We need a new model for next season: a remote-control race car that kids of eight and up build from our peg-and-hole blocks, drive, pull apart and build again. It goes to the big classroom-kit maker we supply, about 50,000 a year. They reopen the price every year, so I want it at €9 or less ex works, without cells and handset, with room to come down later. It should read as a race car from across the room: seat, steering wheel, rear wing.

It has to join the blocks they already sell: 4 mm round holes at 7 mm pitch, blocks 6 mm thick. Built up, it goes in their storage tray, 320 x 220 x 110 mm inside, and weighs no more than 450 g with cells. It drives on hard indoor floors at 0.4 to 0.6 m/s and has to turn round inside a 500 mm circle, because their maze mats are that tight. It listens to their existing handset, 38 kHz infrared, from 8 m. Supply is 6 V from throwaway cells any shop sells, good for a 45-minute lesson. The cell compartment has to meet EN IEC 62115. Kids will lean on it, so take 30 N from a hand on the seat or over either axle. They'll also twist a drive wheel while the motor is off or stuck, say 0.3 N m, and nothing may break. Building takes no tools, except for the cell compartment.

On making it: we have our own toolroom, moulding presses for plastics and rubber, an assembly line, pad printing and packing. Outside we can call on board assemblers, stampers, die casters, turning shops, spring makers, wire and harness people and the usual catalogue houses.

# The design

**What the maze mat and the children ask for**

The tight numbers are the 500 mm turning circle, the 30 N hand and the 0.3 N m twist. I take the car at 411 g, so it weighs 4.0 N. A hand over the middle of an axle puts 15 N on each of its wheels; 75 mm to one side at the rear, it puts 30 x (88 + 75)/176 = 28 N on the nearer one. A hand on the seat bends the chassis between the axles.

**Turning without a steering axle**

A steered front axle looks natural. With a 168 mm wheelbase and 30 degrees of lock, the rear axle's middle runs on a radius of 168/tan 30 = 291 mm, and the bumper's outer corner then sweeps a circle of about 840 mm. It also needs a steering actuator and a linkage.

Instead, each rear wheel gets its own motor, and the car spins about the middle of its rear axle. The farthest point is the bumper's corner, 205 mm ahead and 75 mm to the side: a radius of 218 mm and a circle of 437 mm. The steering wheel is an ornament.

The front wheels must slide sideways, so they are hard ABS, 38 mm across. The rear wheels must grip, so they carry ribbed rubber tyres, 50 mm across. With half the weight in front and a friction of 0.3, the front drags with 0.60 N. Each rear wheel then pushes with 0.60 x 168/176 = 0.57 N, which takes 0.0143 N m. Together with the side force, each tyre needs a friction of about 0.65. Clean rubber gives that; a dusty floor may not.

**Motor and gears**

A stock brushed 130 can suits the price. Its winding for 12,500 rpm at 6 V stalls at 0.0036 N m, but would drive too slowly on half-used cells. I take the one for 15,000 rpm: 0.0007 N m rated and about 0.0036 x 15,000/12,500 = 0.0043 N m stalled. Three 3:1 stages would give 0.0007 x 27 x 0.73 = 0.0138 N m at the wheel, less than a spin takes, and 1.5 m/s. I add a fourth stage of 2.5:1, for 67.5:1 in all. The wheel then has 0.031 N m rated and 0.19 N m stalled, and turns at 222 rpm at 6 V, or 0.58 m/s.

A worm would be shorter, but it would lock when a child pushes the car. Spur gears can be driven backward. The twist sizes the last stage: 0.3 N m at a 7.14 mm radius is 42 N on the tooth. At module 0.7 and 4.5 mm width, that is 42/(4.5 x 0.7 x 0.3) = 44 MPa, which acetal takes. A fine stage there, module 0.5 and 2.6 mm wide, would see about 103 MPa.

Apart from the motor's pinion, the gears turn on two 2 mm steel pins. The output gear's 8.9 mm journal runs in the cover, and its pin runs in a bearing plate on the motor's front face. A flatted PA6-GF30 shaft carries the wheel overhung. The wheel's middle is 13.6 mm outside the grip in the gear's socket, so 28 N bends the shaft with 28 x 13.6 = 381 N mm, about 45 MPa, which glass-filled nylon takes.

The motor block is the same above and below, so one set of moulds serves both sides of the car.

**Joints a child can undo**

A one-piece chassis would be stiff, but it isn't a building kit. Loose pins at every joint would add a great many small parts. I put pegs on the blocks' edges, so that blocks join at right angles, and keep ten loose pins for places where two faces meet. Pegs stand at every second hole and are staggered between opposite edges, so that two plates can lie side by side.

A peg is 4.04 mm in a 4.00 mm hole. I expect it to hold about 45 N, to be tested. Both sides give elastically, with the ring at 16 MPa, so they should spring back at a rebuild; how far the grip fades in a car left standing is to be tested.

**A floor that carries the hand**

Two 3 x 23 plates run side by side from the nose almost to the motors. With 30 N on the seat, 70 mm ahead of the rear axle, the moment is 1,225 N mm. Through a row of holes the two plates have a section modulus of about 121 mm³, which gives 10 MPa. Two strips join them to the rear floor; there the moment is 490 N mm. These strips are 4 mm thick and have a section modulus of 19.9 mm³ each, so together they see 12 MPa. A hand at one side of the seat may load one of them nearly alone, with 490/19.9 = 25 MPa; at the other strips' 3 mm that would be 48 MPa, ABS's limit. The rear deck spans 108 mm between the motor blocks and sees about 13 MPa.

Each front wheel sits on an acetal shaft in two small bearing blocks, 28 mm apart. The wheel's centre is 15.5 mm outside the outer one, so 15 N bends the shaft to about 28 MPa, and 27 N, from a hand at the deck's end, to about 50 MPa, which is close to acetal's limit. The outer block is pushed up against the front deck and the inner one down on the floor, so neither hangs on its pegs.

**Cells, board and wires**

Four AA cells side by side are 58 mm wide and add about 46 g. Four AAA cells fit a box 77 x 49 mm, eleven by seven pitches, on the rear deck. At about 0.6 A and an assumed 0.6 Ah they last 1 hour.

The lid hooks under the board cover with two tabs and has one captive M2 screw. The screw's 1.4 mm waist slides in a 1.7 mm hole that its thread can't fall through. It runs in a brass insert, since the lid is opened often.

One board carries the infrared receiver, which looks up through a window, the latching button and two motor bridges. Four fresh cells at 1.6 V would drive the car at 0.58 x 6.4/6 = 0.62 m/s, so the board pulses the motors down to 5.5 V, or 0.53 m/s. A motor that draws over 0.4 A for 0.5 s is rested for 6 s. Stalled, it takes about 6 x (15,000/12,500)² = 8.6 W, against the slower winding's 6 W, and so averages 8.6 x 0.5/6.5 = 0.66 W; a rest of 4 s would leave 0.96 W. Two 26 AWG leads from each motor run inward and back under the box to a keyed plug. None crosses a moving joint, and crimped stops keep a pull off the terminals.

**Moulds that earn their keep**

At 50,000 cars a year, injection moulding is right for the blocks, housings and gears. The 6 mm blocks are ABS, parted through the middle of their pegs and sunk 1.2 mm on both faces between the rings, so that a 3.6 mm core is left to sink, not a 6 mm slab. Housings have 1 degree of draft. Tyres and bushes are pressed in natural rubber, and the cell contacts are stamped from spring steel. The price favours repeats: four 21-hole beams, five 5-hole beams and four angle beams come from three moulds. The two 4 mm strips need a mould of their own. Motors, steel pins, screws, plugs and the switch are catalogue parts, except the long gear pin, which is cut to 18 ±0.1 mm, and the lid's screw.

**From parts to a driving car**

The factory closes the motor blocks, wheels, eyes and control box. The child starts with the rear floor, then adds the motor blocks, lower beam, strips and spine. The rear deck, side pods, column, seat, nose, wing and control box follow, then rear wheels, cells, lid and motor plugs. A worn motor block is swapped whole.

**Check against the brief**

- Tray: met, 279 x 194 x 94 mm over eyes, wing and tyres.
- Mass: 411 g estimated against 450 g; to be weighed.
- Speed: 0.53 m/s free at the board's 5.5 V, and 0.58 x (5.5/6 - 0.0007/0.0043) = 0.44 m/s at rated torque, both in range. Free, it falls under 0.4 m/s below 6 x 0.4/0.58 = 4.1 V, or 1.03 V a cell, and cells under load may get there within a lesson, so to be tested. At rated torque the limit is 4.1 + 6 x 0.0007/0.0043 = 5.1 V, a miss; if driving takes that much, the last stage must be geared faster, and the board's 5.5 V lowered to keep the free car within 0.6 m/s. With the 12,500 rpm winding the free limit would be about 5 V, and I would expect a miss, since an AAA cell at 0.5 A drops below 1.25 V well before 45 minutes are up.
- 500 mm circle: met in geometry at 437 mm; grip to be tested.
- 45 minutes at 6 V: 0.6/0.6 = 1 hour estimated; to be tested, since the cells must still give 4.1 V, or up to 5.1 V under load, when the lesson ends.
- Handset at 8 m: to be tested.
- Existing blocks: same pitch, hole and thickness, but at an ordinary 0.1 mm some pegs would be loose in them. The kit maker must be asked for the holes' limits, and the pegs sized to them; grip to be tested.
- 30 N hand: to be tested. In the middle, floor, rear deck and strips hold by calculation. A hand over the rear axle lands on the control box, whose 1.4 mm walls I must still calculate, like the pegs by which the rear floor hangs from the motor blocks. At one side of the seat, one strip may carry nearly the whole load, and holds by calculation at 25 MPa; at the front deck's end the front shaft has little margin. The loaded strip's pin at the spine's end is pulled with up to 490/28 + 490/21 = 41 N, close to the 45 N that I expect it to hold, and over the half of that left at the loosest fit, 0.02 mm. That pin needs snap ends that reach right through strip and plate, and is to be tested too.
- 0.3 N m twist: teeth calculated at 44 MPa; the whole train is to be tested. There is no clutch, so a harder twist goes into the teeth.
- EN IEC 62115: the captive screw is there for it; to be tested.
- No tools: none but for the lid's screw, if eight-year-olds can push and pull rows of 45 N pegs; to be tried with them.
- Race car: seat, steering wheel and wing are there; the look is to be judged from across a room.
- €9: not costed; moulds, bought parts, board and assembly must be priced before release. The stock motors, shared motor block and repeated beams serve it.

The weak spot is the peg fit. Peg and hole moulds must be tuned to about 0.01 mm; at an ordinary 0.1 mm some pegs would be loose. Pitch can also differ by an estimated 0.26 mm over 140 mm between two blocks. The 0.3 mm lead-ins catch that, but the worst pairs will go in stiffly and are best pressed in from one end.

design.py (build123d, millimetres) builds the pieces and their assembly, and ends with product, the parts list, where each made piece names the folder of its shop programs. Its other words: bodies: what moves as one, the first standing still; joins: how the copies of a body hold; joints: a tree, each at 0 in the pose drawn; holds_by: the pair that keeps a setting, or hand, or load; couples: gears, screws, belts and cables; rolls: how it runs on the floor; cables: drawn only; order: each copy with the way it comes from, and how far; show: about six seconds of the product at work; along: threaded on before the wire is fixed; yearly: how many are made in a year; spec: the ratings, loads, sizes and flows of such a product; drives: what moves each axis. Part 1 of 2:

FILE: design.py
"""Remote-control race car built from peg-and-hole blocks. The nose points to -y, the rear axle lies over y = 0."""
import math
from functools import cache

from build123d import *


# Block system
PITCH = 7
THICK = 6
MARGIN = 5  # last hole to edge
HOLE = 4
FIT = 0.1  # play where one piece locates another
END_PLAY = 0.2  # at each face that turns or slides past another
# What the builder pushes together is a plain elastic fit, 0.02 to 0.06 tight as the block moulds are tuned. A peg holds about 45 N,
# and stretches its ring to 16 MPa, 24 at the tightest, so that both spring back at every rebuild
GRIP = 0.04
PEG = HOLE + GRIP
# What the maker presses together once has four crush ribs
CRUSH, CREST, RIB_RAMP = 0.08, 0.2, 0.7  # over size at the ribs' lands, and at their sharp corners before the lands are taken off
PEG_L = 3
PEG_NOTCH = (1.4, 1.4, 1)  # coring at a peg's root: along, across, deep
SHAFT_HOLE = 5
RING_WALL = 1.2  # wall round each hole and along the edge
RECESS = 1.2  # depth of the field between the rings
RING_TIE = 4  # width over which a shaft hole's ring runs into its neighbours and the edge
CORNER = 0.5
LEAD_IN = 0.3
DRAFT = 1
SHUT_OFF, PAD_LEAN = 3, 5  # lean of an edge along which a mould's halves close on each other, and of the pads that fill a notch
INSIDE_R, ROOT_R = 0.8, 0.4  # in the wheels and housings: between two walls, and at the foot of a rib or boss
GATE_ROOM = 0.6  # between a gate and the next piece, for a vestige of 0.5
STRIP, STRIP_W, STRIP_RECESS = 3, 14, 0.4
LINK_STRIP = 4  # thickness of the two that join spine and rear floor: either may bear a hand on the seat alone
END_NOTCH_W, END_NOTCH = 4, 0.5  # in one end of a strip
ADAPTER_H = 6.6
ADAPTER = 2 * PITCH - 2 * MARGIN  # fills the gap between two plates
TRIANGLE_TIP = 1
BEND, KNEE_TO_HOLE, FOOT_HOLES, ARM_HOLES = 45, 6, 5, 7
FOOT_L = KNEE_TO_HOLE + (FOOT_HOLES - 1) * PITCH + MARGIN
ARM_L = KNEE_TO_HOLE + (ARM_HOLES - 1) * PITCH + MARGIN
SEAT_W, SEAT_H, SEAT_T, SEAT_ROW = 36, 29, 3.5, 11.5
SEAT_RECESS = 1.2  # in the back
PIN_BORE = 1.8  # joining pins and hollow pegs
PIN_COLLAR, PIN_COLLAR_T = 6.4, 1  # stops a joining pin on the hole's ring
SPINE_HOLES = 23  # the floor runs on under the front deck to the nose beam

# Shafts and what sits on them
SHAFT, SHAFT_FLATS = 4.75, 3.65  # runs in a shaft hole with 0.25 of play
HUB_BAND, GEAR_BAND = 1.2, 2.4  # length over which a socket grips all round: a wheel or the output gear holds about 70 N
FRONT_SHAFT_L, COLUMN_SHAFT_L, DRIVE_SHAFT_L = 50, 35, 24
SPACER_D, SPACER_L = 7.6, 5.6
BUSH_D, BUSH_L = 9, 8.4  # squeezed by 0.4 between two beams
BUSH_STRETCH = 0.35

# Wheels
TYRE_D, TYRE_RIBS, RIB_DEPTH, TYRE_STRETCH, TYRE_SHOULDER = 50, 90, 0.4, 1, 0.8
HUB_D, HUB_HALF, HUB_FACE, DRUM_D = 47, 9, 1.3, 44
HUB_HOLES_R, HUB_DOWELS_R = 15, 8.5
HUB_DISH, HUB_DISH_H, HUB_DIMPLE, HUB_DIMPLE_H = 6.5, 0.9, 1.5, 0.6
WHEEL_WALL, WHEEL_BOSS = 1.5, 9
DOWEL_HOLE, DOWEL_L, DOWEL_RIB_L, DOWEL_BOSS = 2.4, 2.8, 1.7, 4.6  # join a wheel's halves
FRONT_D, FRONT_HALF = 38, 6.5
NOTCHES, NOTCH_W, NOTCH_L, NOTCH_DEPTH = 8, 5.5, 4, 0.8
FRONT_DOWELS_R, FRONT_DIMPLE, FRONT_BORE_H = 10.5, 2, 2
HUB_BAND_Z, FRONT_BAND_Z = 2.2, 3
FRONT_RIM = 2  # under the tread
STEERING_D, STEERING_W, STEERING_RIBS = 42, 6, 76
STEERING_FLANGE, STEERING_DRUM = 40, 37

# Eyes
EYE_D, EYE_BACK, EYE_SPIGOT_H, EYE_STALK, EYE_STALK_L = 19, 1.2, 0.5, 6.4, 6
DOME_WALL, DOME_SKIRT, DOME_H = 1.1, 2, 4.4
EYE_ROOM = EYE_D - 2 * DOME_WALL
PUPIL_D, PUPIL_T = 10, 0.5

# Motor block: z runs outward along the axle from the middle of its pegs, x toward the rear
CASE_H, CASE_FRONT, CASE_REAR = 22, -15, 36
CASE_INNER, CASE_SEAM, CASE_OUTER = -9, 4.5, 12
EAR, EAR_END = 3, 9.5
CASE_WALL, CASE_FLOOR, COVER_ROOF = 1.6, 1.4, 2
ROOM_R, PLATE_CHAMFER = 1.6, 0.7  # the corners of gear room and barrel along z, and the bearing plate's lower edge
CASE_SCREWS = [(-11.2, 0), (33.2, 0)]
JOURNAL, JOURNAL_BORE, JOURNAL_BOSS, JOURNAL_END, THRUST_D = 8.9, 9, 12, 16, 10.6  # the wheel seats on the journal's end
MOTOR_D, MOTOR_FLATS, MOTOR_L, MOTOR_CAP, MOTOR_TABS, MOTOR_TABS_X = 20.1, 15.1, 25, 5, 3, 6.6  # 130 can
MOTOR_SHAFT, MOTOR_SHAFT_L, MOTOR_BOSS, MOTOR_BOSS_H = 2, 9, 6.1, 1.6  # 130 can
MOTOR_RPM, MOTOR_TORQUE, MOTOR_STALL, STAGE_EFFICIENCY = 15000, 0.0007, 0.0043, 0.9  # at 6 V, in N m
STALL_AMPS = 1.44  # at 6 V
MOTOR_PLAY, TAB_ROOM, WIRE_HOLE = 0.1, 6.5, 1.5
LEAD_STOP, LEAD_STOP_L = 2.6, 2  # crimped on each lead inside the barrel, so that a pull doesn't reach the terminals
# Gears: module, teeth, shift, tip and root diameter, gap at the root. Three fine stages, and a coarse and wide last one
# that bears a hand turning the wheel against the stalled motor, 0.3 N m. The contact ratios are 1.41 and 1.25,
# and 1.13 with the play of all bearings taken up. Teeth and pins are greased
FINE_PINION, FINE_WHEEL = (0.5, 10, 0.35, 6.3, 4.1, 0.45), (0.5, 30, -0.35, 15.65, 13.4, 0.3)
COARSE_PINION, COARSE_WHEEL = (0.7, 8, 0.5, 7.5, 4.4, 0.55), (0.7, 20, -0.2, 15.2, 12, 0.45)
CENTRES, PRESSURE_ANGLE, BACKLASH = 10, 20, 0.1
FACE_W, OUTPUT_W, GEAR_STEP = 2.6, 4.5, 3.4
GEAR_PLAY = 0.15  # at each thrust face; end float closes the 0.8 between two wheels by 0.6 at most
THRUST_HUB, THRUST_HUB_H = 4, 0.3  # the gears bear on each other inside their pinions' roots
GATE_WELL_D, GATE_WELL, GATE_RIB = 11, 0.7, 2.6  # the gates lie sunk below the wheels' faces
PINION_TEETH_L, PINION_HUB = 3.4, 3.6
GEAR_PIN, GEAR_BORE, TIGHT_BORE, LONG_PIN_L, SHORT_PIN_L, PIN_BOSS = 2, 2.1, 1.96, 18, 14, 4.4  # the short pin is ISO 2338
LONG_PIN_BAND = 0.1  # either way on the long pin's length: it stands between the floors of two shallow seats
OUTPUT_HUB, OUTPUT_RIM, OUTPUT_CORING, BEARING_BOSS, SOCKET_FLOOR = 5, 9.2, 2.6, 4, 1
PILLAR, PILLAR_SEAT, PILLARS = 3.2, 1, [(x, s * y) for x, y in ((-7.6, 6.8), (22, 6.4)) for s in (1, -1)]
STAGES = [COARSE_WHEEL[1] / COARSE_PINION[1], *3 * [FINE_WHEEL[1] / FINE_PINION[1]]]  # from the wheel back to the motor
MOTOR_X = 2 * CENTRES
MOTOR_Z = CASE_INNER + CASE_FLOOR
PLATE_TOP = MOTOR_Z + MOTOR_BOSS_H
PIN_Z = MOTOR_Z + 1
GEAR_Z = [PLATE_TOP + 0.7 + k * GEAR_STEP for k in range(len(STAGES))]
GEAR_L = 2 * GEAR_STEP - GEAR_PLAY
THIRD_GEAR_L = GEAR_STEP + OUTPUT_W
PINION_L = MOTOR_Z + MOTOR_SHAFT_L - GEAR_Z[0]
SHORT_PIN_Z = PIN_Z + 0.6
SOCKET_Z = SHORT_PIN_Z + SHORT_PIN_L + SOCKET_FLOOR
BARREL_FLOOR = MOTOR_Z - MOTOR_L - TAB_ROOM
COVER_CEILING = CASE_OUTER - COVER_ROOF
JOURNAL_BOSS_END = JOURNAL_END - 3 * END_PLAY

# Tapping screws
SCREW, SCREW_HEAD, SCREW_HEAD_H = 2, 3.8, 1.66
SCREW_PILOT, SCREW_CLEAR, SCREW_BOSS, SCREW_WELL = 1.6, 2.2, 4.6, 4.3
CASE_SCREW_L, BOARD_SCREW_L = 14, 10  # each leaves 2.4 diameters or more of full thread in its boss

# The cell lid's M2 screw is captive, as EN IEC 62115 asks: its waist slides in a hole that is smaller than its thread
LID_SCREW_L, LID_THREAD_L, LID_PITCH, LID_WAIST, KEEPER_HOLE, KEEPER_T = 10, 4, 0.4, 1.4, 1.7, 1
LID_SEAT, LID_SLEEVE, LID_BOSS = 13.8, 4.4, 7
INSERT_D, INSERT_L, INSERT_BOSS = 3, 4, 6  # M2 heat-set insert

# Control box, about the middle of its underside
BOX_L, BOX_W, BOX_WALL, BOX_EDGE, BASE_EDGE = 11 * PITCH, 7 * PITCH, 1.4, 2.5, 1.2
LID_SEAM, LID_TOP, COVER_SEAM, COVER_TOP = 8, 15.5, 5, 15
SPLIT_X, SEAM_GAP = 16, 0.2
BOX_PEGS = [(s * 5 * PITCH, row * PITCH) for s in (1, -1) for row in (-3, -2, 0, 1, 2)]
LID_RIBS_X, RIB_W = (-16.5, -4), 1
LID_SCREW_X = -34.6
TAB_Y, TAB_W, TAB_L, TAB_T = 10.1, 3, 2.5, 1.4  # hook the lid under the board cover
BAY_WALLS_X, BAY_WALL, BAY_WALL_H = (-33.2, 16.2), 1.8, 13
BAY_W = BOX_W - 2 * BOX_WALL - 0.8
CELL_D, CELL_L, CELL_NUB, CELL_NUB_H = 10.3, 44.3, 3.7, 1.2  # AAA; the bay takes IEC LR03, 10.5 x 44.5
CELL_PITCH, CELL_RIB, CELL_RIB_H = 11.3, 1.6, 3
CELL_X, CELL_Z = sum(BAY_WALLS_X) / 2, BOX_WALL + CELL_D / 2
CELL_BODY_MAX = 43.7  # the longest LR03 without its nub
CELLS_PLUS = (-1, 1, -1, 1)  # the way along x that each cell's nub points
CELLS_Y = [(k - 1.5) * CELL_PITCH for k in range(4)]
CONTACT_T, CONTACT_R, CONTACT_BACK, CONTACT_ROOT = 0.2, 0.8, 4.4, 2.2
LEAF_W, TONGUE_W, TONGUE_L, CONTACT_SLIT = 5, 1.6, 5, 0.8
CONTACT_TOP = BAY_WALL - 2 * CONTACT_R
LEAF_L, LEAF_ANGLE = 6.3, 74  # as it sits on a cell
LEAF_FREE = 8  # degrees that it springs out: two free leaves stand 42.1 apart, and press the shortest cell, 43.3, with 1.3 N
LEAF = [(CONTACT_BACK, 90), (CONTACT_TOP, LEAF_ANGLE), (LEAF_L, 38), (1.4, 0)]  # straight, then bend
LEAF_X = (BAY_WALLS_X[1] - BAY_WALLS_X[0] - BAY_WALL) / 2 - CONTACT_T - LEAF_L * math.cos(math.radians(LEAF_ANGLE - LEAF_FREE))  # free, from the bay's middle
TONGUE = [(CONTACT_BACK, 90), (CONTACT_TOP, 90), (TONGUE_L, 0)]  # pinches the wall
TONGUE_FREE = 10  # degrees that it is bent further than it sits
TAG_W, TAG_FLAT, TAG_HOLE = 1.2, 0.4, 1.4
TAG = [(TAG_FLAT, -90), (TAG_FLAT, 90), (2.4, 0)]  # steps out from an end contact's foot and goes down through the board
# Two ribs beside each plus leaf stop the cell's shoulder and keep a reversed cell off the leaf; their ramps take any cell in.
# One under each minus end stops the cell before its leaf is overbent
PLUS_STOP_X, PLUS_STOP_Y, PLUS_STOP_H = LEAF_X - 0.25, 3.5, 5.6
MINUS_STOP_X, MINUS_STOP_H = CELL_BODY_MAX + END_PLAY - PLUS_STOP_X, 2.5
RAMP_ANGLE, PLUS_RAMP, MINUS_RAMP = 30, 1.6, 0.5
BOARD_X, BOARD_Z, BOARD_W, BOARD_L, BOARD_T = 27.1, 4.2, 19, 45, 1.2
BOARD_SCREWS = [(4.7, 10.5), (4.7, -17.5)]  # this and the next places are about the board's middle
BOARD_RESTS, BOARD_REST, BOARD_WELL_H = [(-6.5, 20.3), (-6.5, -20.3)], 2.6, 2
COVER_BOSSES, COVER_BOSS, COVER_BOSS_BORE = [(-6, 20.3), (6, 20.3)], 3.4, 1.4
BUTTON_AT, LAMP_AT, RECEIVER_AT = (-4.3, 7), (-4.8, -9.5), (4.7, -2)
BUTTON_HOLE, BUTTON_COLLAR, COLLAR_H, LENS_D, LENS_H = 7, 9.4, 0.5, 7, 0.6
CAP_D, CAP_H, CAP_SOCKET, SWITCH_LOCK = 6.4, 3.4, 2.1, 1.5  # pushed right in, the cap still stands 0.7 over its collar
PANEL_W, PANEL_H, PANEL_T = 9, 3.5, 0.4
LEG_PITCH, LEG, LEG_HOLE, LEG_L = 2.54, 0.5, 0.9, 2.2  # leads of the parts on the board
LAMP_D, LAMP_H, LAMP_SPACER, LAMP_SPACER_H = 3, 5.2, 4, 5.5
RECEIVER, RECEIVER_Z, RECEIVER_LEGS_Y = (5, 7, 2.8), 3, -6.8
PORTS_X, PORT_Y, PORT, PORT_PITCH, PORT_HOLE = (4, -4), 24, (5.9, 7.6, 4.8), 2, 0.75  # JST PH, two poles
PORT_NOTCH = (PORT[0] + 0.9, BOARD_Z + BOARD_T + PORT[2] + END_PLAY - COVER_SEAM)  # in the board cover: width at the rim, height
PORT_LEGS_Y, PLUG_NOSE, PLUG_GRIP, PLUG_KEY, PLUG_PINCH = -6.25, (4.7, 4.8, 3.2), (5.8, 2, 4.5), 1.2, 0.05  # JST PH
TAG_X = BAY_WALLS_X[1] + BAY_WALL / 2 + 2 * CONTACT_R + 1.5 * CONTACT_T + TAG_FLAT - BOARD_X
TAG_PADS = [(TAG_X, CELLS_Y[-1]), (TAG_X, CELLS_Y[0])]  # plus and minus
WIRE = 1  # 26 AWG

# Latching push switch
SWITCH_W = 7  # body width, both ways
SWITCH_H = 7.2  # body height above the board
SWITCH_OUT = 12  # stem's top above the board when out
SWITCH_STEM = 3  # stem width, along the rows
SWITCH_STEM_Y = 3  # stem width, across the rows
SWITCH_TRAVEL = 2.5  # full travel
SWITCH_PIN = 2.54  # pin spacing in a row
SWITCH_ROW = 5  # distance between the two rows
SWITCH_CAP = []  # round push-on cap: diameter, top above the board

# Layout of the car
FRONT_AXLE_Z, REAR_AXLE_Z = FRONT_D / 2, TYRE_D / 2
FLOOR_TOP = FRONT_AXLE_Z - MARGIN
FLOOR_Z = FLOOR_TOP - THICK / 2
BEAM_Z = FRONT_AXLE_Z
BEAM_TOP = BEAM_Z + MARGIN
DECK_TOP = FLOOR_TOP + CASE_H + THICK
WHEELBASE = 24 * PITCH
SPINE_X, SPINE_Y, RAIL_Y = 2 * PITCH, -15 * PITCH, -14 * PITCH
LINK_Y, LINK_PINS_Y = -2 * PITCH, [row * PITCH for row in (-7, -4, 0, 2)]  # pins
RAIL_X, POD_Y, SEAT_Y, COLUMN_X = 3 * PITCH, -11 * PITCH, -10 * PITCH, PITCH
POD_X = RAIL_X + THICK / 2 + MARGIN + 2 * PITCH
POD_FRONT = POD_Y - 2 * PITCH - MARGIN
NOSE_Y = -WHEELBASE - PITCH
BUMPER_Y = NOSE_Y - PITCH - THICK - 2 * MARGIN
BEARINGS_X = (PITCH, 5 * PITCH)
FRONT_WHEEL_X = BEARINGS_X[1] + THICK / 2 + SPACER_L + 2 * END_PLAY + FRONT_HALF
EYE_X, MOTOR_BLOCK_X, WING_X = 6 * PITCH, 9 * PITCH, 9 * PITCH
REAR_WHEEL_X = MOTOR_BLOCK_X + JOURNAL_END + HUB_HALF
BOX_AT = (-PITCH, 2 * PITCH, DECK_TOP)

SIDES = (1, -1)  # the car's left, then its right
X, Y, Z = Vector(1, 0, 0), Vector(0, 1, 0), Vector(0, 0, 1)
ON = (Align.CENTER, Align.CENTER, Align.MIN)
UNDER = (Align.CENTER, Align.CENTER, Align.MAX)


def level(z):
    return Plane.XY.offset(z)


def drafted(height):
    """How far a wall of that height leans."""
    return height * math.tan(math.radians(DRAFT))


def edges_at(shape, z):
    return shape.edges().filter_by(Plane.XY).filter_by_position(Axis.Z, z - FIT / 10, z + FIT / 10)


def stations(count, first=0, step=1):
    """Places along a row of holes, about its middle."""
    return [(k - (count - 1) / 2) * PITCH for k in range(first, count, step)]


def span(count):
    return (count - 1) * PITCH + 2 * MARGIN


def edge(x, y, angle, z=0):
    """A peg's place on a block's edge, pointing that way."""
    return Location((x, y, z), (0, 0, angle))


@cache
def ribbed(hole, length, rib_l):
    """A pin along z for that hole. The corners of a square stand out of it as crush ribs, from its root to a ramp."""
    with BuildPart() as part:
        for z, corners in ((0, hole + CREST), (rib_l, hole + CREST), (rib_l + RIB_RAMP, hole - CREST)):
            with BuildSketch(level(z)):
                RegularPolygon(corners / 2, 4, rotation=45)
        loft(ruled=True)
        Cylinder((hole + CRUSH) / 2, length, align=ON, mode=Mode.INTERSECT)
        Cylinder((hole - FIT) / 2, length, align=ON)
        chamfer(part.edges().sort_by(Axis.Z)[-1], LEAD_IN)
    return part.part


@cache
def peg(notched=True):
    """A peg along x, cored at its root from both faces."""
    with BuildPart() as part:
        with BuildSketch(Plane.YZ):
            Circle(PEG / 2)
        extrude(amount=PEG_L)
        chamfer(part.faces().sort_by(Axis.X)[-1].edges(), LEAD_IN)
        if notched:
            along, across, deep = PEG_NOTCH
            with Locations(*[(along / 2, 0, s * PEG / 2) for s in SIDES]):
                Box(along, across, 2 * deep, mode=Mode.SUBTRACT)
    return part.part


@cache
def bore(d, length):
    """A through hole about its middle, with a lead-in at both mouths."""
    r, h = d / 2, length / 2
    with BuildPart() as part:
        with BuildSketch(Plane.XZ):
            Polygon((0, -h), (r + LEAD_IN, -h), (r, LEAD_IN - h), (r, h - LEAD_IN), (r + LEAD_IN, h), (0, h), align=None)
        revolve(axis=Axis.Z)
    return part.part


def flatted(d, flats):
    """A round with two flats that face y."""
    with BuildSketch() as section:
        Circle(d / 2)
        Rectangle(d + 1, flats, mode=Mode.INTERSECT)
    return section.sketch


def crush_ribs(wide, deep, tight, z0, z1):
    """Four ribs on the walls round a bar of that size, each with a ramp at both ends; their lands lie on the section tight."""
    reach = (FIT + CREST) / 2
    with BuildPart() as part:
        for at in [(s * (wide + FIT) / 2, 0) for s in SIDES] + [(0, s * (deep + FIT) / 2) for s in SIDES]:
            for z, size in ((z0 - RIB_RAMP, reach / 5), (z0, reach), (z1, reach), (z1 + RIB_RAMP, reach / 5)):
                with BuildSketch(level(z)):
                    with Locations(at):
                        RegularPolygon(size, 4)
            loft(ruled=True)
        extrude(level(z0 - RIB_RAMP) * tight, z1 - z0 + 2 * RIB_RAMP, mode=Mode.SUBTRACT)
    return part.part


def socket(z0, z1, mouths, band=(), play=FIT):
    """The room for a shaft, with a lead-in at each mouth. Between the two heights of band it grips all round."""
    steps = [(z0, play + 2 * LEAD_IN), (z0 + LEAD_IN, play)] if z0 in mouths else [(z0, play)]
    if band:
        low, high = band
        steps = [*steps, (low - LEAD_IN, play)] if low > z0 else []
        steps += [(low, -GRIP), (high, -GRIP), (high + LEAD_IN, play)]
    steps += [(z1 - LEAD_IN, play), (z1, play + 2 * LEAD_IN)]
    with BuildPart() as part:
        for (z, over), (next_z, next_over) in zip(steps, steps[1:]):
            section = level(z) * flatted(SHAFT + over, SHAFT_FLATS + over)
            if over == next_over:
                extrude(section, next_z - z)
            else:
                loft([section, level(next_z) * flatted(SHAFT + next_over, SHAFT_FLATS + next_over)])
    return part.part


def block(corners, holes, pegs=(), shaft_holes=(), blind_rings=(), thick=THICK, recess=RECESS):
    """Any block: a slab with a recessed field on both faces, a ring round each hole, and pegs on its edges. A shaft hole lies along its row."""
    with BuildSketch() as outline:
        Polygon(*corners, align=None)
        fillet(outline.vertices(), CORNER)
    with BuildSketch() as field:
        Polygon(*corners, align=None)
        offset(amount=-RING_WALL, kind=Kind.INTERSECTION)
        for places, d in (([*holes, *blind_rings], HOLE), (shaft_holes, SHAFT_HOLE)):
            if places:
                with Locations(*places):
                    Circle(d / 2 + RING_WALL, mode=Mode.SUBTRACT)
        for at in shaft_holes:
            with Locations(at):
                for turn in (0, 90):
                    Rectangle(2 * MARGIN, RING_TIE, rotation=turn, mode=Mode.SUBTRACT)
    with BuildPart() as part:
        extrude(outline.sketch, thick / 2, both=True)
        for s in SIDES:
            extrude(level(s * thick / 2) * field.sketch, recess, dir=-s * Z, mode=Mode.SUBTRACT)
        for places, d in ((holes, HOLE), (shaft_holes, SHAFT_HOLE)):
            if places:
                with Locations(*places):
                    add(bore(d, thick), mode=Mode.SUBTRACT)
        if pegs:
            with Locations(*pegs):
                add(peg())
    return part.part


def rectangle(length, width):
    return [(sx * length / 2, sy * width / 2) for sx, sy in ((-1, -1), (1, -1), (1, 1), (-1, 1))]


def plate(columns, rows, shaft_holes=()):
    """Pegs stand at every second hole, from the first on +y and +x and from the second on the opposite edges."""
    length, width = span(columns), span(rows)
    holes = [(x, y) for x in stations(columns) for y in stations(rows) if (x, y) not in shaft_holes]
    pegs = [edge(x, width / 2, 90) for x in stations(columns, 0, 2)] + [edge(x, -width / 2, -90) for x in stations(columns, 1, 2)]
    pegs += [edge(length / 2, y, 0) for y in stations(rows, 0, 2)] + [edge(-length / 2, y, 180) for y in stations(rows, 1, 2) or [0]]
    return block(rectangle(length, width), holes, pegs, shaft_holes)


def strip(count, thick=STRIP):
    with BuildPart() as part:
        add(block(rectangle(span(count), STRIP_W), [(x, 0) for x in stations(count)], thick=thick, recess=STRIP_RECESS))
        with Locations((span(count) / 2, 0)):
            Box(2 * END_NOTCH, END_NOTCH_W, thick, mode=Mode.SUBTRACT)
    return part.part


def make_plate_3x23():
    return plate(SPINE_HOLES, 3)


def make_plate_3x21():
    return plate(21, 3)


def make_plate_3x11():
    return plate(11, 3)


def make_plate_3x5():
    return plate(5, 3, shaft_holes=[(0, -PITCH)])


def make_plate_5x5():
    return plate(5, 5)


def make_beam_21():
    return plate(21, 1)


def make_beam_11():
    return plate(11, 1)


def make_beam_5():
    return plate(5, 1)


def make_strip_21():
    return strip(21)


def make_strip_11():
    return strip(11)


def make_strip_5():
    return strip(5)


def make_link_strip():
    return strip(11, LINK_STRIP)


def make_bearing_block():
    """Two carry each front shaft: the wheel presses the outer one up against the deck, and the inner one is pegged into deck and floor"""
    return block(rectangle(span(1), span(1)), [], [edge(0, s * MARGIN, s * 90) for s in SIDES], shaft_holes=[(0, 0)])


def make_triangle():
    """Half a 5 x 5 plate, about its square corner."""
    leg = span(5)
    grid = [(i + j, (MARGIN + i * PITCH, MARGIN + j * PITCH)) for i in range(5) for j in range(5)]
    middle = edge((leg + TRIANGLE_TIP) / 2, (leg + TRIANGLE_TIP) / 2, 45)
    pegs = [middle * Pos(0, along) for along in stations(5, 0, 2)]
    for along in stations(5, 1, 2):
        pegs += [edge(leg / 2 + along, 0, -90), edge(0, leg / 2 + along, 180)]
    corners = [(0, 0), (leg, 0), (leg, TRIANGLE_TIP), (TRIANGLE_TIP, leg), (0, leg)]
    cut_holes = [at for rank, at in grid if rank == 4]
    with BuildSketch() as pockets:  # what the long edge leaves of its row of holes
        Polygon(*corners, align=None)
        offset(amount=-RING_WALL, kind=Kind.INTERSECTION)
        with Locations(*cut_holes):
            Circle(HOLE / 2, mode=Mode.INTERSECT)
    with BuildPart() as part:
        add(block(corners, [at for rank, at in grid if rank < 4], pegs, blind_rings=cut_holes))
        for s in SIDES:
            extrude(level(s * THICK / 2) * pockets.sketch, 2 * RECESS, dir=-s * Z, mode=Mode.SUBTRACT)
    return part.part


def make_angle_beam():
    """The knee is the origin; the foot runs to -x and the arm rises from +x. Each has a shaft hole in its middle."""
    arm = Rot(0, 0, BEND)
    on_arm = lambda along, across=0: tuple((arm * Pos(along, across)).position)[:2]
    mitre = MARGIN * math.tan(math.radians(BEND / 2))
    corners = [(-FOOT_L, -MARGIN), (mitre, -MARGIN), on_arm(ARM_L, -MARGIN), on_arm(ARM_L, MARGIN), (-mitre, MARGIN), (-FOOT_L, MARGIN)]
    foot_holes = [(-KNEE_TO_HOLE - k * PITCH, 0) for k in range(FOOT_HOLES)]
    arm_holes = [on_arm(KNEE_TO_HOLE + k * PITCH) for k in range(ARM_HOLES)]
    pegs = [edge(-FOOT_L, 0, 180), arm * edge(ARM_L, 0, 0)]
    for holes, turn in ((foot_holes, 0), (arm_holes, BEND)):
        pegs += [edge(*at, turn + (90 if k % 2 else -90)) * Pos(MARGIN, 0) for k, at in enumerate(holes)]
    shaft_holes = [edge(*foot_holes.pop(FOOT_HOLES // 2), 0), edge(*arm_holes.pop(ARM_HOLES // 2), BEND)]
    return block(corners, foot_holes + arm_holes, pegs, shaft_holes)


def make_adapter():
    """Takes the staggered pegs of two plates that meet edge to edge."""
    with BuildPart() as part:
        with BuildSketch():
            RectangleRounded(span(5), ADAPTER_H, CORNER)
        extrude(amount=ADAPTER / 2, both=True)
        with GridLocations(PITCH, PITCH, 5, 1):
            add(bore(HOLE, ADAPTER), mode=Mode.SUBTRACT)
    return part.part


def make_seat_back():
    """Stands on y = 0 with its smooth face toward +z."""
    holes = [(x, SEAT_ROW + row * PITCH, SHAFT_HOLE if (x, row) == (0, 0) else HOLE) for x in stations(5) for row in (0, 2)]
    with BuildPart() as part:
        with BuildSketch():
            with Locations((0, SEAT_H / 2)):
                RectangleRounded(SEAT_W, SEAT_H, CORNER)
        extrude(amount=SEAT_T / 2, both=True)
        with BuildSketch(level(-SEAT_T / 2)):
            with Locations((0, SEAT_H / 2)):
                Rectangle(SEAT_W - 4 * RING_WALL, SEAT_H - 4 * RING_WALL)
            for row in (0, 2):
                with Locations((0, SEAT_ROW + row * PITCH)):
                    Rectangle(SEAT_W, SHAFT_HOLE + 2 * RING_WALL, mode=Mode.SUBTRACT)
        extrude(amount=SEAT_RECESS, mode=Mode.SUBTRACT)
        for x, y, d in holes:
            with Locations((x, y)):
                add(bore(d, SEAT_T), mode=Mode.SUBTRACT)
        with Locations(*[edge(x, 0, -90) for x in stations(5, 0, 2)]):
            add(peg(False))
    return part.part


def make_joining_pin():
    """Joins two holes that face each other; its collar stands on z = 0"""
    with BuildPart() as part:
        with Locations((0, 0, PIN_COLLAR_T / 2)):
            Cylinder(PEG / 2, 2 * PEG_L + PIN_COLLAR_T)
            chamfer(part.edges().filter_by(GeomType.CIRCLE), LEAD_IN)
            Cylinder(PIN_COLLAR / 2, PIN_COLLAR_T)
        Hole(PIN_BORE / 2)
    return part.part


def make_spacer():
    with BuildPart() as part:
        Cylinder(SPACER_D / 2, SPACER_L)
        add(bore(SHAFT_HOLE, SPACER_L), mode=Mode.SUBTRACT)
    return part.part


def make_bush():
    with BuildPart() as part:
        Cylinder(BUSH_D / 2, BUSH_L)
        fillet(part.edges().filter_by(GeomType.CIRCLE), CORNER)
        add(socket(-BUSH_L / 2, BUSH_L / 2, (-BUSH_L / 2, BUSH_L / 2), play=-BUSH_STRETCH), mode=Mode.SUBTRACT)
    return part.part


def shaft(length):
    """Along x, about its middle, with its flats up and down."""
    with BuildPart() as part:
        extrude(Plane.YZ * flatted(SHAFT, SHAFT_FLATS), length / 2, both=True)
        ends = part.faces().filter_by(Axis.X)
        chamfer(ends.edges(), LEAD_IN)
    return part.part


def make_front_shaft():
    return shaft(FRONT_SHAFT_L)


def make_column_shaft():
    return shaft(COLUMN_SHAFT_L)


def make_drive_shaft():
    return shaft(DRIVE_SHAFT_L)


def post(d, z0, z1):
    """A round boss that is d across at its tip z1 and thickens toward its root z0."""
    with BuildPart() as part:
        with BuildSketch(Plane.XZ):
            Polygon((0, z0), (d / 2 + drafted(abs(z1 - z0)), z0), (d / 2, z1), (0, z1), align=None)
        revolve(axis=Axis.Z)
    return part.part


def drum(d, z0, z1):
    """A wheel's rim, d across at its open end z1."""
    lean = drafted(z1 - z0)
    with BuildPart() as part:
        with BuildSketch(Plane.XZ):
            Polygon((d / 2 - WHEEL_WALL - lean, z0), (d / 2 + lean, z0), (d / 2, z1), (d / 2 - WHEEL_WALL, z1), align=None)
        revolve(axis=Axis.Z)
    return part.part


def dowel_boss(z0, z1, male, room=END_PLAY):
    """Half of the joint between a wheel's two halves, with that room beyond the dowel's tip"""
    with BuildPart() as part:
        add(post(DOWEL_BOSS, z0, z1))
        with Locations((0, 0, z1)):
            if male:
                add(ribbed(DOWEL_HOLE, DOWEL_L, DOWEL_RIB_L))
            else:
                Cylinder(DOWEL_HOLE / 2, DOWEL_L + room, align=UNDER, mode=Mode.SUBTRACT)
    return part.part


def make_hub_half():
    """Its face lies on z = 0; turned over about x it closes on its twin."""
    with BuildPart() as part:
        Cylinder(HUB_D / 2, HUB_FACE, align=ON)
        fillet(part.edges().sort_by(Axis.Z)[0], CORNER)
        add(drum(DRUM_D, HUB_FACE, HUB_HALF))
        fillet(edges_at(part, HUB_FACE).sort_by(SortBy.RADIUS)[:2], INSIDE_R)
        add(post(WHEEL_BOSS, HUB_FACE, HUB_HALF))
        for angle, male in ((30, True), (-30, False)):
            with PolarLocations(HUB_DOWELS_R, 3, angle):
                add(dowel_boss(HUB_FACE, HUB_HALF, male))
                Cylinder(HUB_DIMPLE / 2, HUB_DIMPLE_H, align=ON, mode=Mode.SUBTRACT)
        fillet(edges_at(part, HUB_FACE).filter_by(lambda foot: foot.radius < WHEEL_BOSS), ROOT_R)
        with PolarLocations(HUB_HOLES_R, 6):
            Hole(HOLE / 2)
        Cylinder(HUB_DISH / 2, HUB_DISH_H, align=ON, mode=Mode.SUBTRACT)
        add(socket(HUB_DISH_H, HUB_HALF, (HUB_DISH_H, HUB_HALF), (HUB_BAND_Z, HUB_BAND_Z + HUB_BAND)), mode=Mode.SUBTRACT)
    return part.part


def tyre(d, seat, width, ribs, shoulder=0):
    """A band with ribs across its tread, stretched over its seat."""
    groove = math.pi * d / ribs / 2
    with BuildPart() as part:
        Cylinder(d / 2, width)
        if shoulder:
            chamfer(part.edges().filter_by(GeomType.CIRCLE), shoulder)
        with BuildSketch():
            Circle((seat - TYRE_STRETCH) / 2)
            with PolarLocations(d / 2, ribs, 180 / ribs):
                Circle(max(groove / 2, RIB_DEPTH))
        extrude(amount=width / 2, both=True, mode=Mode.SUBTRACT)
    return part.part


def make_tyre():
    with BuildPart() as part:
        add(tyre(TYRE_D, DRUM_D, 2 * (HUB_HALF - HUB_FACE), TYRE_RIBS, TYRE_SHOULDER))
        fillet([side.inner_wires()[0].edge() for side in part.faces().filter_by(Plane.XY)], INSIDE_R)  # its bore lies in the hub's round corners
    return part.part


def make_steering_tyre():
    return tyre(STEERING_D, STEERING_DRUM, STEERING_W, STEERING_RIBS)


def make_steering_wheel():
    """Lies on z = 0, open toward the seat."""
    top = HUB_FACE + STEERING_W
    with BuildPart() as part:
        Cylinder(STEERING_FLANGE / 2, HUB_FACE, align=ON)
        add(drum(STEERING_DRUM, HUB_FACE, top))
        for places, d in (([(0, 0)], SHAFT_HOLE), (PolarLocations(2 * PITCH, 4).locations, HOLE)):
            with Locations(*places):
                add(post(d + 2 * RING_WALL, HUB_FACE, PEG_L + 1))
                with Locations((0, 0, (PEG_L + 1) / 2)):
                    add(bore(d, PEG_L + 1), mode=Mode.SUBTRACT)
    return part.part


def make_front_wheel_half():
    """Its face lies on z = 0; turned over about x it closes on its twin, and the notches in their rims alternate."""
    with BuildPart() as part:
        add(post(FRONT_D - 2 * drafted(FRONT_HALF), FRONT_HALF, 0))
        add(post(FRONT_D - 2 * (FRONT_RIM + drafted(FRONT_HALF)), FRONT_HALF, WHEEL_WALL), mode=Mode.SUBTRACT)
        fillet(edges_at(part, WHEEL_WALL), INSIDE_R)
        with BuildSketch():
            with PolarLocations(FRONT_D / 2, NOTCHES, 90 / NOTCHES):
                Rectangle(2 * (NOTCH_DEPTH + drafted(FRONT_HALF)), NOTCH_W)
        extrude(amount=NOTCH_L, taper=DRAFT, mode=Mode.SUBTRACT)
        add(post(SHAFT_HOLE + 2 * RING_WALL, WHEEL_WALL, FRONT_HALF))
        for s in SIDES:
            with Locations((0, s * FRONT_DOWELS_R)):
                add(dowel_boss(WHEEL_WALL, FRONT_HALF, s > 0, GATE_ROOM))  # the dowel's tip carries the gate
                Cylinder(FRONT_DIMPLE / 2, FRONT_BORE_H, align=ON, mode=Mode.SUBTRACT)
        fillet(edges_at(part, WHEEL_WALL).filter_by(lambda foot: foot.radius < WHEEL_BOSS), ROOT_R)
        with PolarLocations(PITCH, 4, 45):
            Hole(HOLE / 2)
        add(socket(FRONT_BORE_H, FRONT_HALF, (FRONT_HALF,), (FRONT_BAND_Z, FRONT_BAND_Z + HUB_BAND)), mode=Mode.SUBTRACT)
        Cylinder(SHAFT_HOLE / 2, FRONT_BORE_H, align=ON, mode=Mode.SUBTRACT)
    return part.part


def make_eye_back():
    """The disc stands on z = 0, its stalk and peg point to -z."""
    with BuildPart() as part:
        with Locations((0, 0, -EYE_STALK_L)):
            add(peg(False), rotation=(0, 90, 0))
        add(post(EYE_STALK, 0, -EYE_STALK_L))
        Cylinder(EYE_D / 2, EYE_BACK, align=ON)
        Cylinder(EYE_ROOM / 2 - FIT, EYE_BACK + EYE_SPIGOT_H, align=ON)  # centres the dome
        add(post(PIN_BORE - 2 * drafted(EYE_STALK_L), -EYE_STALK_L - PEG_L, 0), mode=Mode.SUBTRACT)
    return part.part


def make_eye_dome():
    outer, inner, lean = EYE_D / 2, EYE_ROOM / 2, drafted(DOME_SKIRT)
    inner_skirt = DOME_SKIRT - DOME_WALL / 2
    with BuildPart() as part:
        with BuildSketch(Plane.XZ):
            with BuildLine():
                Polyline((inner - lean, inner_skirt), (inner, 0), (outer, 0), (outer - lean, DOME_SKIRT))
                TangentArc((0, DOME_H), (outer - lean, DOME_SKIRT), tangent=(1, 0))
                Line((0, DOME_H), (0, DOME_H - DOME_WALL))
                TangentArc((0, DOME_H - DOME_WALL), (inner - lean, inner_skirt), tangent=(1, 0))
            make_face()
        revolve(axis=Axis.Z)
    return part.part


def make_pupil():
    with BuildPart() as part:
        Cylinder(PUPIL_D / 2, PUPIL_T, align=ON)
    return part.part


def case_outline(inset=0, ears=False):
    """The motor block seen along the axle: square in front, round behind."""
    r = CASE_H / 2
    with BuildSketch() as outline:
        with Locations((CASE_FRONT + inset, 0)):
            Rectangle(CASE_REAR - r - CASE_FRONT - inset, CASE_H - 2 * inset, align=(Align.MIN, Align.CENTER))
        with Locations((CASE_REAR - r, 0)):
            Circle(r - inset)
        if ears:
            with Locations(*[(CASE_FRONT, s * (r - EAR / 2)) for s in SIDES]):
                Rectangle(2 * EAR, EAR)
    return outline.sketch


def screw_lugs(grow=0):
    """The two screw bosses, each joined to its end wall"""
    with BuildSketch() as lugs:
        for (x, y), way in zip(CASE_SCREWS, (-1, 1)):
            with Locations((x + way * SCREW_BOSS / 2, y)):
                SlotCenterToCenter(SCREW_BOSS, SCREW_BOSS + 2 * grow)
    return lugs.sketch


def gear_room(play=0):
    with BuildSketch() as room:
        add(case_outline(CASE_WALL + play))
        add(screw_lugs(play), mode=Mode.SUBTRACT)
        offset(amount=play - ROOM_R)
        offset(amount=ROOM_R - play)
    return room.sketch


def pocket(outline, depth):
    """The room behind an outline, up or down z, with drafted walls and a round corner along its floor"""
    mouth = level(outline.center().Z)
    with BuildPart() as part:
        extrude(outline, abs(depth), dir=Z * depth)
        draft(part.faces().filter_by(Plane.XY, reverse=True), mouth, math.copysign(DRAFT, depth))
        fillet(edges_at(part, mouth.origin.Z + depth), INSIDE_R)
    return part.part


def case_pegs(z):
    return [edge(x * PITCH, s * CASE_H / 2, s * 90, z) for x in (-2, 2) for s in SIDES]


def make_gear_case():
    """The inner part of a motor block, with the barrel that holds the can."""
    can = [size + 2 * MOTOR_PLAY + 2 * drafted(MOTOR_L + INSIDE_R) for size in (MOTOR_D, MOTOR_FLATS)]
    barrel_l = MOTOR_Z - BARREL_FLOOR
    pilot_floor = CASE_OUTER - CASE_SCREW_L - 1
    with BuildSketch(Pos(MOTOR_X, 0, MOTOR_Z + INSIDE_R)) as can_room:
        add(flatted(*can))
        fillet(can_room.vertices().filter_by(lambda corner: abs(corner.Y) > FIT), ROOM_R)
    with BuildPart() as part:
        for end in (CASE_INNER, CASE_SEAM):
            extrude(level(-PITCH) * case_outline(ears=True), end + PITCH, taper=DRAFT)
        extrude(Pos(MOTOR_X, 0, CASE_INNER) * flatted(*[size + 2 * CASE_FLOOR for size in can]), -barrel_l, taper=DRAFT)
        fillet(part.faces().filter_by(Plane.XY).sort_by(Axis.Z)[1].inner_wires()[0].edges(), INSIDE_R)  # the barrel's root
        add(pocket(level(CASE_SEAM) * gear_room(), MOTOR_Z - CASE_SEAM), mode=Mode.SUBTRACT)
        add(pocket(can_room.sketch, -barrel_l - INSIDE_R), mode=Mode.SUBTRACT)
        with Locations((MOTOR_X, 0)):  # seat for the motor's rear bearing
            add(post(MOTOR_BOSS + MOTOR_PLAY + 2 * RING_WALL, BARREL_FLOOR, MOTOR_Z - MOTOR_L - END_PLAY))
            add(post(MOTOR_BOSS + MOTOR_PLAY, MOTOR_Z - MOTOR_L, BARREL_FLOOR), mode=Mode.SUBTRACT)
        fillet(edges_at(part, BARREL_FLOOR).filter_by(lambda foot: foot.is_closed), ROOT_R)
        with Locations(*[(MOTOR_X + s * MOTOR_TABS_X, 0, BARREL_FLOOR) for s in SIDES]):  # for the leads
            Cylinder(WIRE_HOLE / 2, CASE_FLOOR, align=UNDER, mode=Mode.SUBTRACT)
        with Locations(*CASE_SCREWS):
            with Locations((0, 0, pilot_floor)):
                Cylinder(SCREW_PILOT / 2, CASE_SEAM - pilot_floor, align=ON, mode=Mode.SUBTRACT)
            add(post(SCREW_CLEAR, CASE_INNER - INSIDE_R, pilot_floor - CASE_FLOOR), mode=Mode.SUBTRACT)  # coring
        with Locations(*[at * Pos(-drafted(PEG), 0) for at in case_pegs(-PITCH)]):
            add(peg(False))
    return part.part


def make_gear_cover():
    """The outer part of a motor block, with the output's bearing."""
    with BuildPart() as part:
        for end in (CASE_SEAM, EAR_END):
            extrude(level(PITCH) * case_outline(ears=True), end - PITCH, taper=DRAFT)
        extrude(level(PITCH) * case_outline(), CASE_OUTER - PITCH, taper=DRAFT)
        add(pocket(level(CASE_SEAM) * gear_room(), COVER_CEILING - CASE_SEAM), mode=Mode.SUBTRACT)
        add(post(JOURNAL_BOSS, CASE_OUTER, JOURNAL_BOSS_END))
        with Locations((0, 0, (COVER_CEILING + JOURNAL_BOSS_END) / 2)):
            add(bore(JOURNAL_BORE, JOURNAL_BOSS_END - COVER_CEILING), mode=Mode.SUBTRACT)
        with Locations((CENTRES, 0)):  # seat of the long pin
            mouth, floor = GEAR_Z[2] + THIRD_GEAR_L + GEAR_PLAY, PIN_Z + LONG_PIN_L + END_PLAY
            add(post(PIN_BOSS, COVER_CEILING, mouth))
            add(post(PIN_BOSS, CASE_OUTER, floor + RING_WALL))
            with Locations((0, 0, mouth)):
                Cylinder((GEAR_PIN + FIT / 2) / 2, floor - mouth, align=ON, mode=Mode.SUBTRACT)
                Cone(GEAR_PIN / 2 + LEAD_IN, GEAR_PIN / 2, LEAD_IN, align=ON, mode=Mode.SUBTRACT)
        with Locations(*[(x, y, COVER_CEILING) for x, y in PILLARS]):  # the bearing plate's pillars centre the cover
            Cylinder(PILLAR / 2 - drafted(COVER_CEILING - PLATE_TOP) + FIT / 2, PILLAR_SEAT, align=ON, mode=Mode.SUBTRACT)
        with Locations(*CASE_SCREWS):
            for mouth in (CASE_SEAM, CASE_OUTER):
                add(post(SCREW_CLEAR, mouth, PITCH), mode=Mode.SUBTRACT)
        with Locations(*[at * Pos(-drafted(PEG), 0) for at in (*case_pegs(PITCH), edge(CASE_FRONT, 0, 180, PITCH))]):
            add(peg(False))
    return part.part


def make_bearing_plate():
    """Centres the motor's boss, holds the long pin, and is the short pin's bearing"""
    top = COVER_CEILING + PILLAR_SEAT
    with BuildPart() as part:
        extrude(level(MOTOR_Z) * gear_room(drafted(CASE_SEAM - MOTOR_Z) + END_PLAY / 2), MOTOR_BOSS_H)
        chamfer(edges_at(part, MOTOR_Z), PLATE_CHAMFER)  # clears the case's round corner
        gate_edge = Plane.XZ.offset(GATE_ROOM - part.part.bounding_box().max.Y)  # stands back from the case's wall; the screw lugs locate the plate
        split(bisect_by=gate_edge, keep=Keep.TOP)
        with Locations((MOTOR_X, 0, MOTOR_Z + MOTOR_BOSS_H / 2)):
            add(bore(MOTOR_BOSS + MOTOR_PLAY, MOTOR_BOSS_H), mode=Mode.SUBTRACT)
        for x, gear, boss, d, floor in ((CENTRES, GEAR_Z[0], PIN_BOSS, GEAR_PIN, PIN_Z), (0, GEAR_Z[1], BEARING_BOSS, GEAR_BORE, SHORT_PIN_Z - END_PLAY)):
            with Locations((x, 0)):
                add(post(boss, PLATE_TOP, gear - GEAR_PLAY))
                with Locations((0, 0, floor)):
                    Cylinder(d / 2, gear - floor, align=ON, mode=Mode.SUBTRACT)
        with Locations(*PILLARS):
            add(post(PILLAR - 2 * drafted(top - PLATE_TOP), PLATE_TOP, top))
        chamfer(part.edges().group_by(Axis.Z)[-1], LEAD_IN)
    return part.part


@cache
def teeth(module, count, shift, tip_d, root_d, root_gap):
    """An involute outline whose teeth flare below the base circle. A wheel has a tooth on the x axis and a pinion a gap, so that they mesh in a row."""
    pinion, alpha, pitch = shift > 0, math.radians(PRESSURE_ANGLE), module * count / 2
    base, root, tip, step = pitch * math.cos(alpha), root_d / 2, tip_d / 2, 2 * math.pi / count
    involute = lambda angle: math.tan(angle) - angle
    thickness = module * (math.pi / 2 + 2 * shift * math.tan(alpha)) - BACKLASH / 2
    half = lambda r: thickness / (2 * pitch) + involute(alpha) - involute(math.acos(base / r)) if r >= base else (step - root_gap / root) / 2
    polar = lambda r, angle: (r * math.cos(angle), r * math.sin(angle))
    with BuildSketch() as outline:
        with BuildLine():
            for k in range(count):
                middle = (k + pinion / 2) * step
                for s in SIDES:
                    flank = [polar(r, middle + s * half(r)) for r in (root, base, (base + tip) / 2, tip)]
                    Line(*flank[:2])
                    ThreePointArc(*flank[1:])
                Line(*[polar(tip, middle + s * half(tip)) for s in SIDES])
                Line(polar(root, middle + half(root)), polar(root, middle + step - half(root)))
        make_face()
    return outline.sketch


def make_pinion():
    """Pressed on the motor's shaft, over the bearing plate, until its hub is flush with the shaft's end"""
    with BuildPart() as part:
        extrude(teeth(*FINE_PINION), PINION_TEETH_L)
        add(post(PINION_HUB, PINION_TEETH_L, PINION_L))
        Hole(TIGHT_BORE / 2)
        Cone(TIGHT_BORE / 2 + LEAD_IN, TIGHT_BORE / 2, LEAD_IN, align=ON, mode=Mode.SUBTRACT)
    return part.part


def wheel_and_pinion(pinion, length, hub_h=0):
    """Runs free on a pin and bears on its hub's ends. The wheel's web is sunk for the gate"""
    with BuildPart() as part:
        extrude(teeth(*FINE_WHEEL), FACE_W)
        extrude(teeth(*pinion), length - hub_h)
        Cylinder(THRUST_HUB / 2, length, align=ON)
        with BuildSketch():
            Circle(GATE_WELL_D / 2)
            Circle(THRUST_HUB / 2, mode=Mode.SUBTRACT)
        extrude(amount=GATE_WELL, mode=Mode.SUBTRACT)
        with Locations((0, 0, length / 2)):
            add(bore(GEAR_BORE, length), mode=Mode.SUBTRACT)
    return part.part


def make_compound_gear():
    return wheel_and_pinion(FINE_PINION, GEAR_L, THRUST_HUB_H)


def make_third_gear():
    return wheel_and_pinion(COARSE_PINION, THIRD_GEAR_L)


def make_output_gear():
    """Turns in the cover, and with the short pin, which is pressed into it, in the bearing plate. Its socket takes the drive shaft"""
    foot = GEAR_Z[-1]
    floor, mouth = SOCKET_Z - foot, JOURNAL_END - foot
    with BuildPart() as part:
        Cylinder(JOURNAL / 2, mouth, align=ON)
        chamfer(part.edges().sort_by(Axis.Z)[-1], LEAD_IN)
        extrude(teeth(*COARSE_WHEEL), OUTPUT_W)
        Cylinder(THRUST_D / 2, COVER_CEILING - GEAR_PLAY - foot, align=ON)
        Cylinder(TIGHT_BORE / 2, floor, align=ON, mode=Mode.SUBTRACT)  # open into the socket, so that no ISO 2338 pin bottoms in it
        with BuildSketch():
            Circle(OUTPUT_RIM / 2)
            Circle(OUTPUT_HUB / 2, mode=Mode.SUBTRACT)
        extrude(amount=OUTPUT_CORING, mode=Mode.SUBTRACT)
        with Locations(*[(s * (OUTPUT_HUB + OUTPUT_RIM) / 4, 0, GATE_WELL) for s in SIDES]):  # two spokes, one of which takes the gate
            Box(OUTPUT_RIM / 2 - OUTPUT_HUB / 2 + 1, GATE_RIB, OUTPUT_CORING - GATE_WELL, align=ON)
        add(socket(floor, mouth, (mouth,), (floor, floor + GEAR_BAND)), mode=Mode.SUBTRACT)
    return part.part


def make_motor():
    """130 can with its front on z = 0"""
    with BuildPart() as part:
        extrude(flatted(MOTOR_D, MOTOR_FLATS), MOTOR_CAP - MOTOR_L)
        fillet(part.faces().sort_by(Axis.Z)[-1].edges(), 0.9)
        extrude(level(MOTOR_CAP - MOTOR_L) * flatted(MOTOR_D - 1, MOTOR_FLATS - 1), -MOTOR_CAP)
        Cylinder(MOTOR_BOSS / 2, MOTOR_BOSS_H, align=ON)
        Cylinder(MOTOR_SHAFT / 2 + 0.02, 2 * MOTOR_BOSS_H + 2, mode=Mode.SUBTRACT)
        with Locations((0, 0, -MOTOR_L)):
            Cylinder(MOTOR_BOSS / 2, MOTOR_TABS / 2, align=UNDER)
            with GridLocations(2 * MOTOR_TABS_X, 1, 2, 1):
                Box(0.4, 2, MOTOR_TABS, align=UNDER)
    return part.part


def make_motor_shaft():
    buried = MOTOR_BOSS_H + 0.9
    with BuildPart() as part:
        with Locations((0, 0, -buried)):
            Cylinder(MOTOR_SHAFT / 2, MOTOR_SHAFT_L + buried, align=ON)
        chamfer(part.edges().group_by(Axis.Z)[-1], 0.2)
    return part.part

def make_motor_capacitor():
    """Its two leads end on the motor's terminals"""
    size, reach, foot = (4, 2.2, 2.8), 5.9, 1
    with BuildPart() as part:
        with Locations((0, reach)):
            Box(*size)
            fillet(part.edges(), 0.8)
            Box(2 * MOTOR_TABS_X + LEG, LEG, LEG)
        with Locations(*[(s * MOTOR_TABS_X, (reach + foot) / 2) for s in SIDES]):
            Box(LEG, reach - foot, LEG)
    return part.part


def make_lead_stop():
    with BuildPart() as part:
        Cylinder(LEAD_STOP / 2, LEAD_STOP_L, align=ON)
        Hole(WIRE / 2)
    return part.part


def gear_pin(length):
    with BuildPart() as part:
        Cylinder(GEAR_PIN / 2, length, align=ON)
        chamfer(part.edges().filter_by(GeomType.CIRCLE), GEAR_PIN / 10)
    return part.part


def make_long_gear_pin():
    return gear_pin(LONG_PIN_L)


def make_short_gear_pin():
    return gear_pin(SHORT_PIN_L)


def pan_head():
    with BuildPart() as part:
        Cylinder(SCREW_HEAD / 2, SCREW_HEAD_H, align=ON)
        fillet(part.edges().sort_by(Axis.Z)[-1], 0.7)
        with Locations((0, 0, SCREW_HEAD_H)):
            for turn in (0, 90):
                Box(SCREW, SCREW / 4, SCREW, rotation=(0, 0, turn), mode=Mode.SUBTRACT)
    return part.part


def tapping_screw(length):
    point = 0.8 * SCREW
    with BuildPart() as part:
        add(pan_head())
        Cylinder(SCREW / 2, length - point, align=UNDER)
        with Locations((0, 0, -length)):
            Cone(SCREW / 10, SCREW / 2, point, align=ON)
    return part.part


def make_case_screw():
    return tapping_screw(CASE_SCREW_L)


def make_board_screw():
    return tapping_screw(BOARD_SCREW_L)


def make_lid_screw():
    with BuildPart() as part:
        with Locations((0, 0, -LID_SCREW_L)):
            Cylinder(SCREW / 2, LID_THREAD_L, align=ON)
        chamfer(part.edges().sort_by(Axis.Z)[0], LEAD_IN)
        Cylinder(LID_WAIST / 2, LID_SCREW_L, align=UNDER)
        add(pan_head())
    return part.part


def make_lid_insert():
    with BuildPart() as part:
        Cylinder(INSERT_D / 2, INSERT_L, align=UNDER)
        Hole(SCREW / 2)
    return part.part


def panel(x0, x1, width, z):
    """A level rectangle across the box's middle."""
    with BuildSketch(level(z)) as face:
        with Locations(((x0 + x1) / 2, 0)):
            Rectangle(x1 - x0, width)
    return face.sketch


def on_board(places, z=0):
    return [(BOARD_X + x, y, z) for x, y in places]


def hood(x0, x1, seam, top, inset=0):
    """The body of a lid or cover, whose long top edges are round, or with an inset the room inside it, which is round in every corner."""
    with BuildPart() as part:
        extrude(panel(x0, x1, BOX_W - 2 * inset, seam), top - inset - seam, taper=DRAFT)
        corners = part.edges() - edges_at(part, seam) if inset else edges_at(part, top).filter_by(Axis.X)
        fillet(corners, BOX_EDGE - inset)
    return part.part


def joint_face(side):
    """The end of the cell lid (-1) or of the board cover (1). Both lean alike, the cover's over the lid's."""
    return Plane(Pos(SPLIT_X, 0, LID_SEAM) * Rot(0, 90 - SHUT_OFF, 0)).offset(side * SEAM_GAP / 2)


def port_notches():
    """Where the motor sockets pass the board cover's rear wall"""
    with BuildSketch(Plane.XZ.offset(-BOX_W / 2)) as notches:
        with Locations(*[(BOARD_X + x, COVER_SEAM) for x in PORTS_X]):
            Trapezoid(*PORT_NOTCH, 90 - SHUT_OFF, align=(Align.CENTER, Align.MIN))
    return notches.sketch


def cell_stop(reach, width, height, ramp):
    """A rib from that far along a cell to the bay's wall, with a ramp down to its face"""
    wall, drop = BAY_WALLS_X[1] - CELL_X, ramp / math.tan(math.radians(RAMP_ANGLE))
    with BuildPart() as part:
        extrude(panel(reach, wall, width + 2 * drafted(height), 0), height, taper=DRAFT)
        with BuildSketch(Plane.XZ):
            Polygon((reach, height - drop), (reach + ramp, height), (reach, height), align=None)
        extrude(amount=width, both=True, mode=Mode.SUBTRACT)
    return part.part
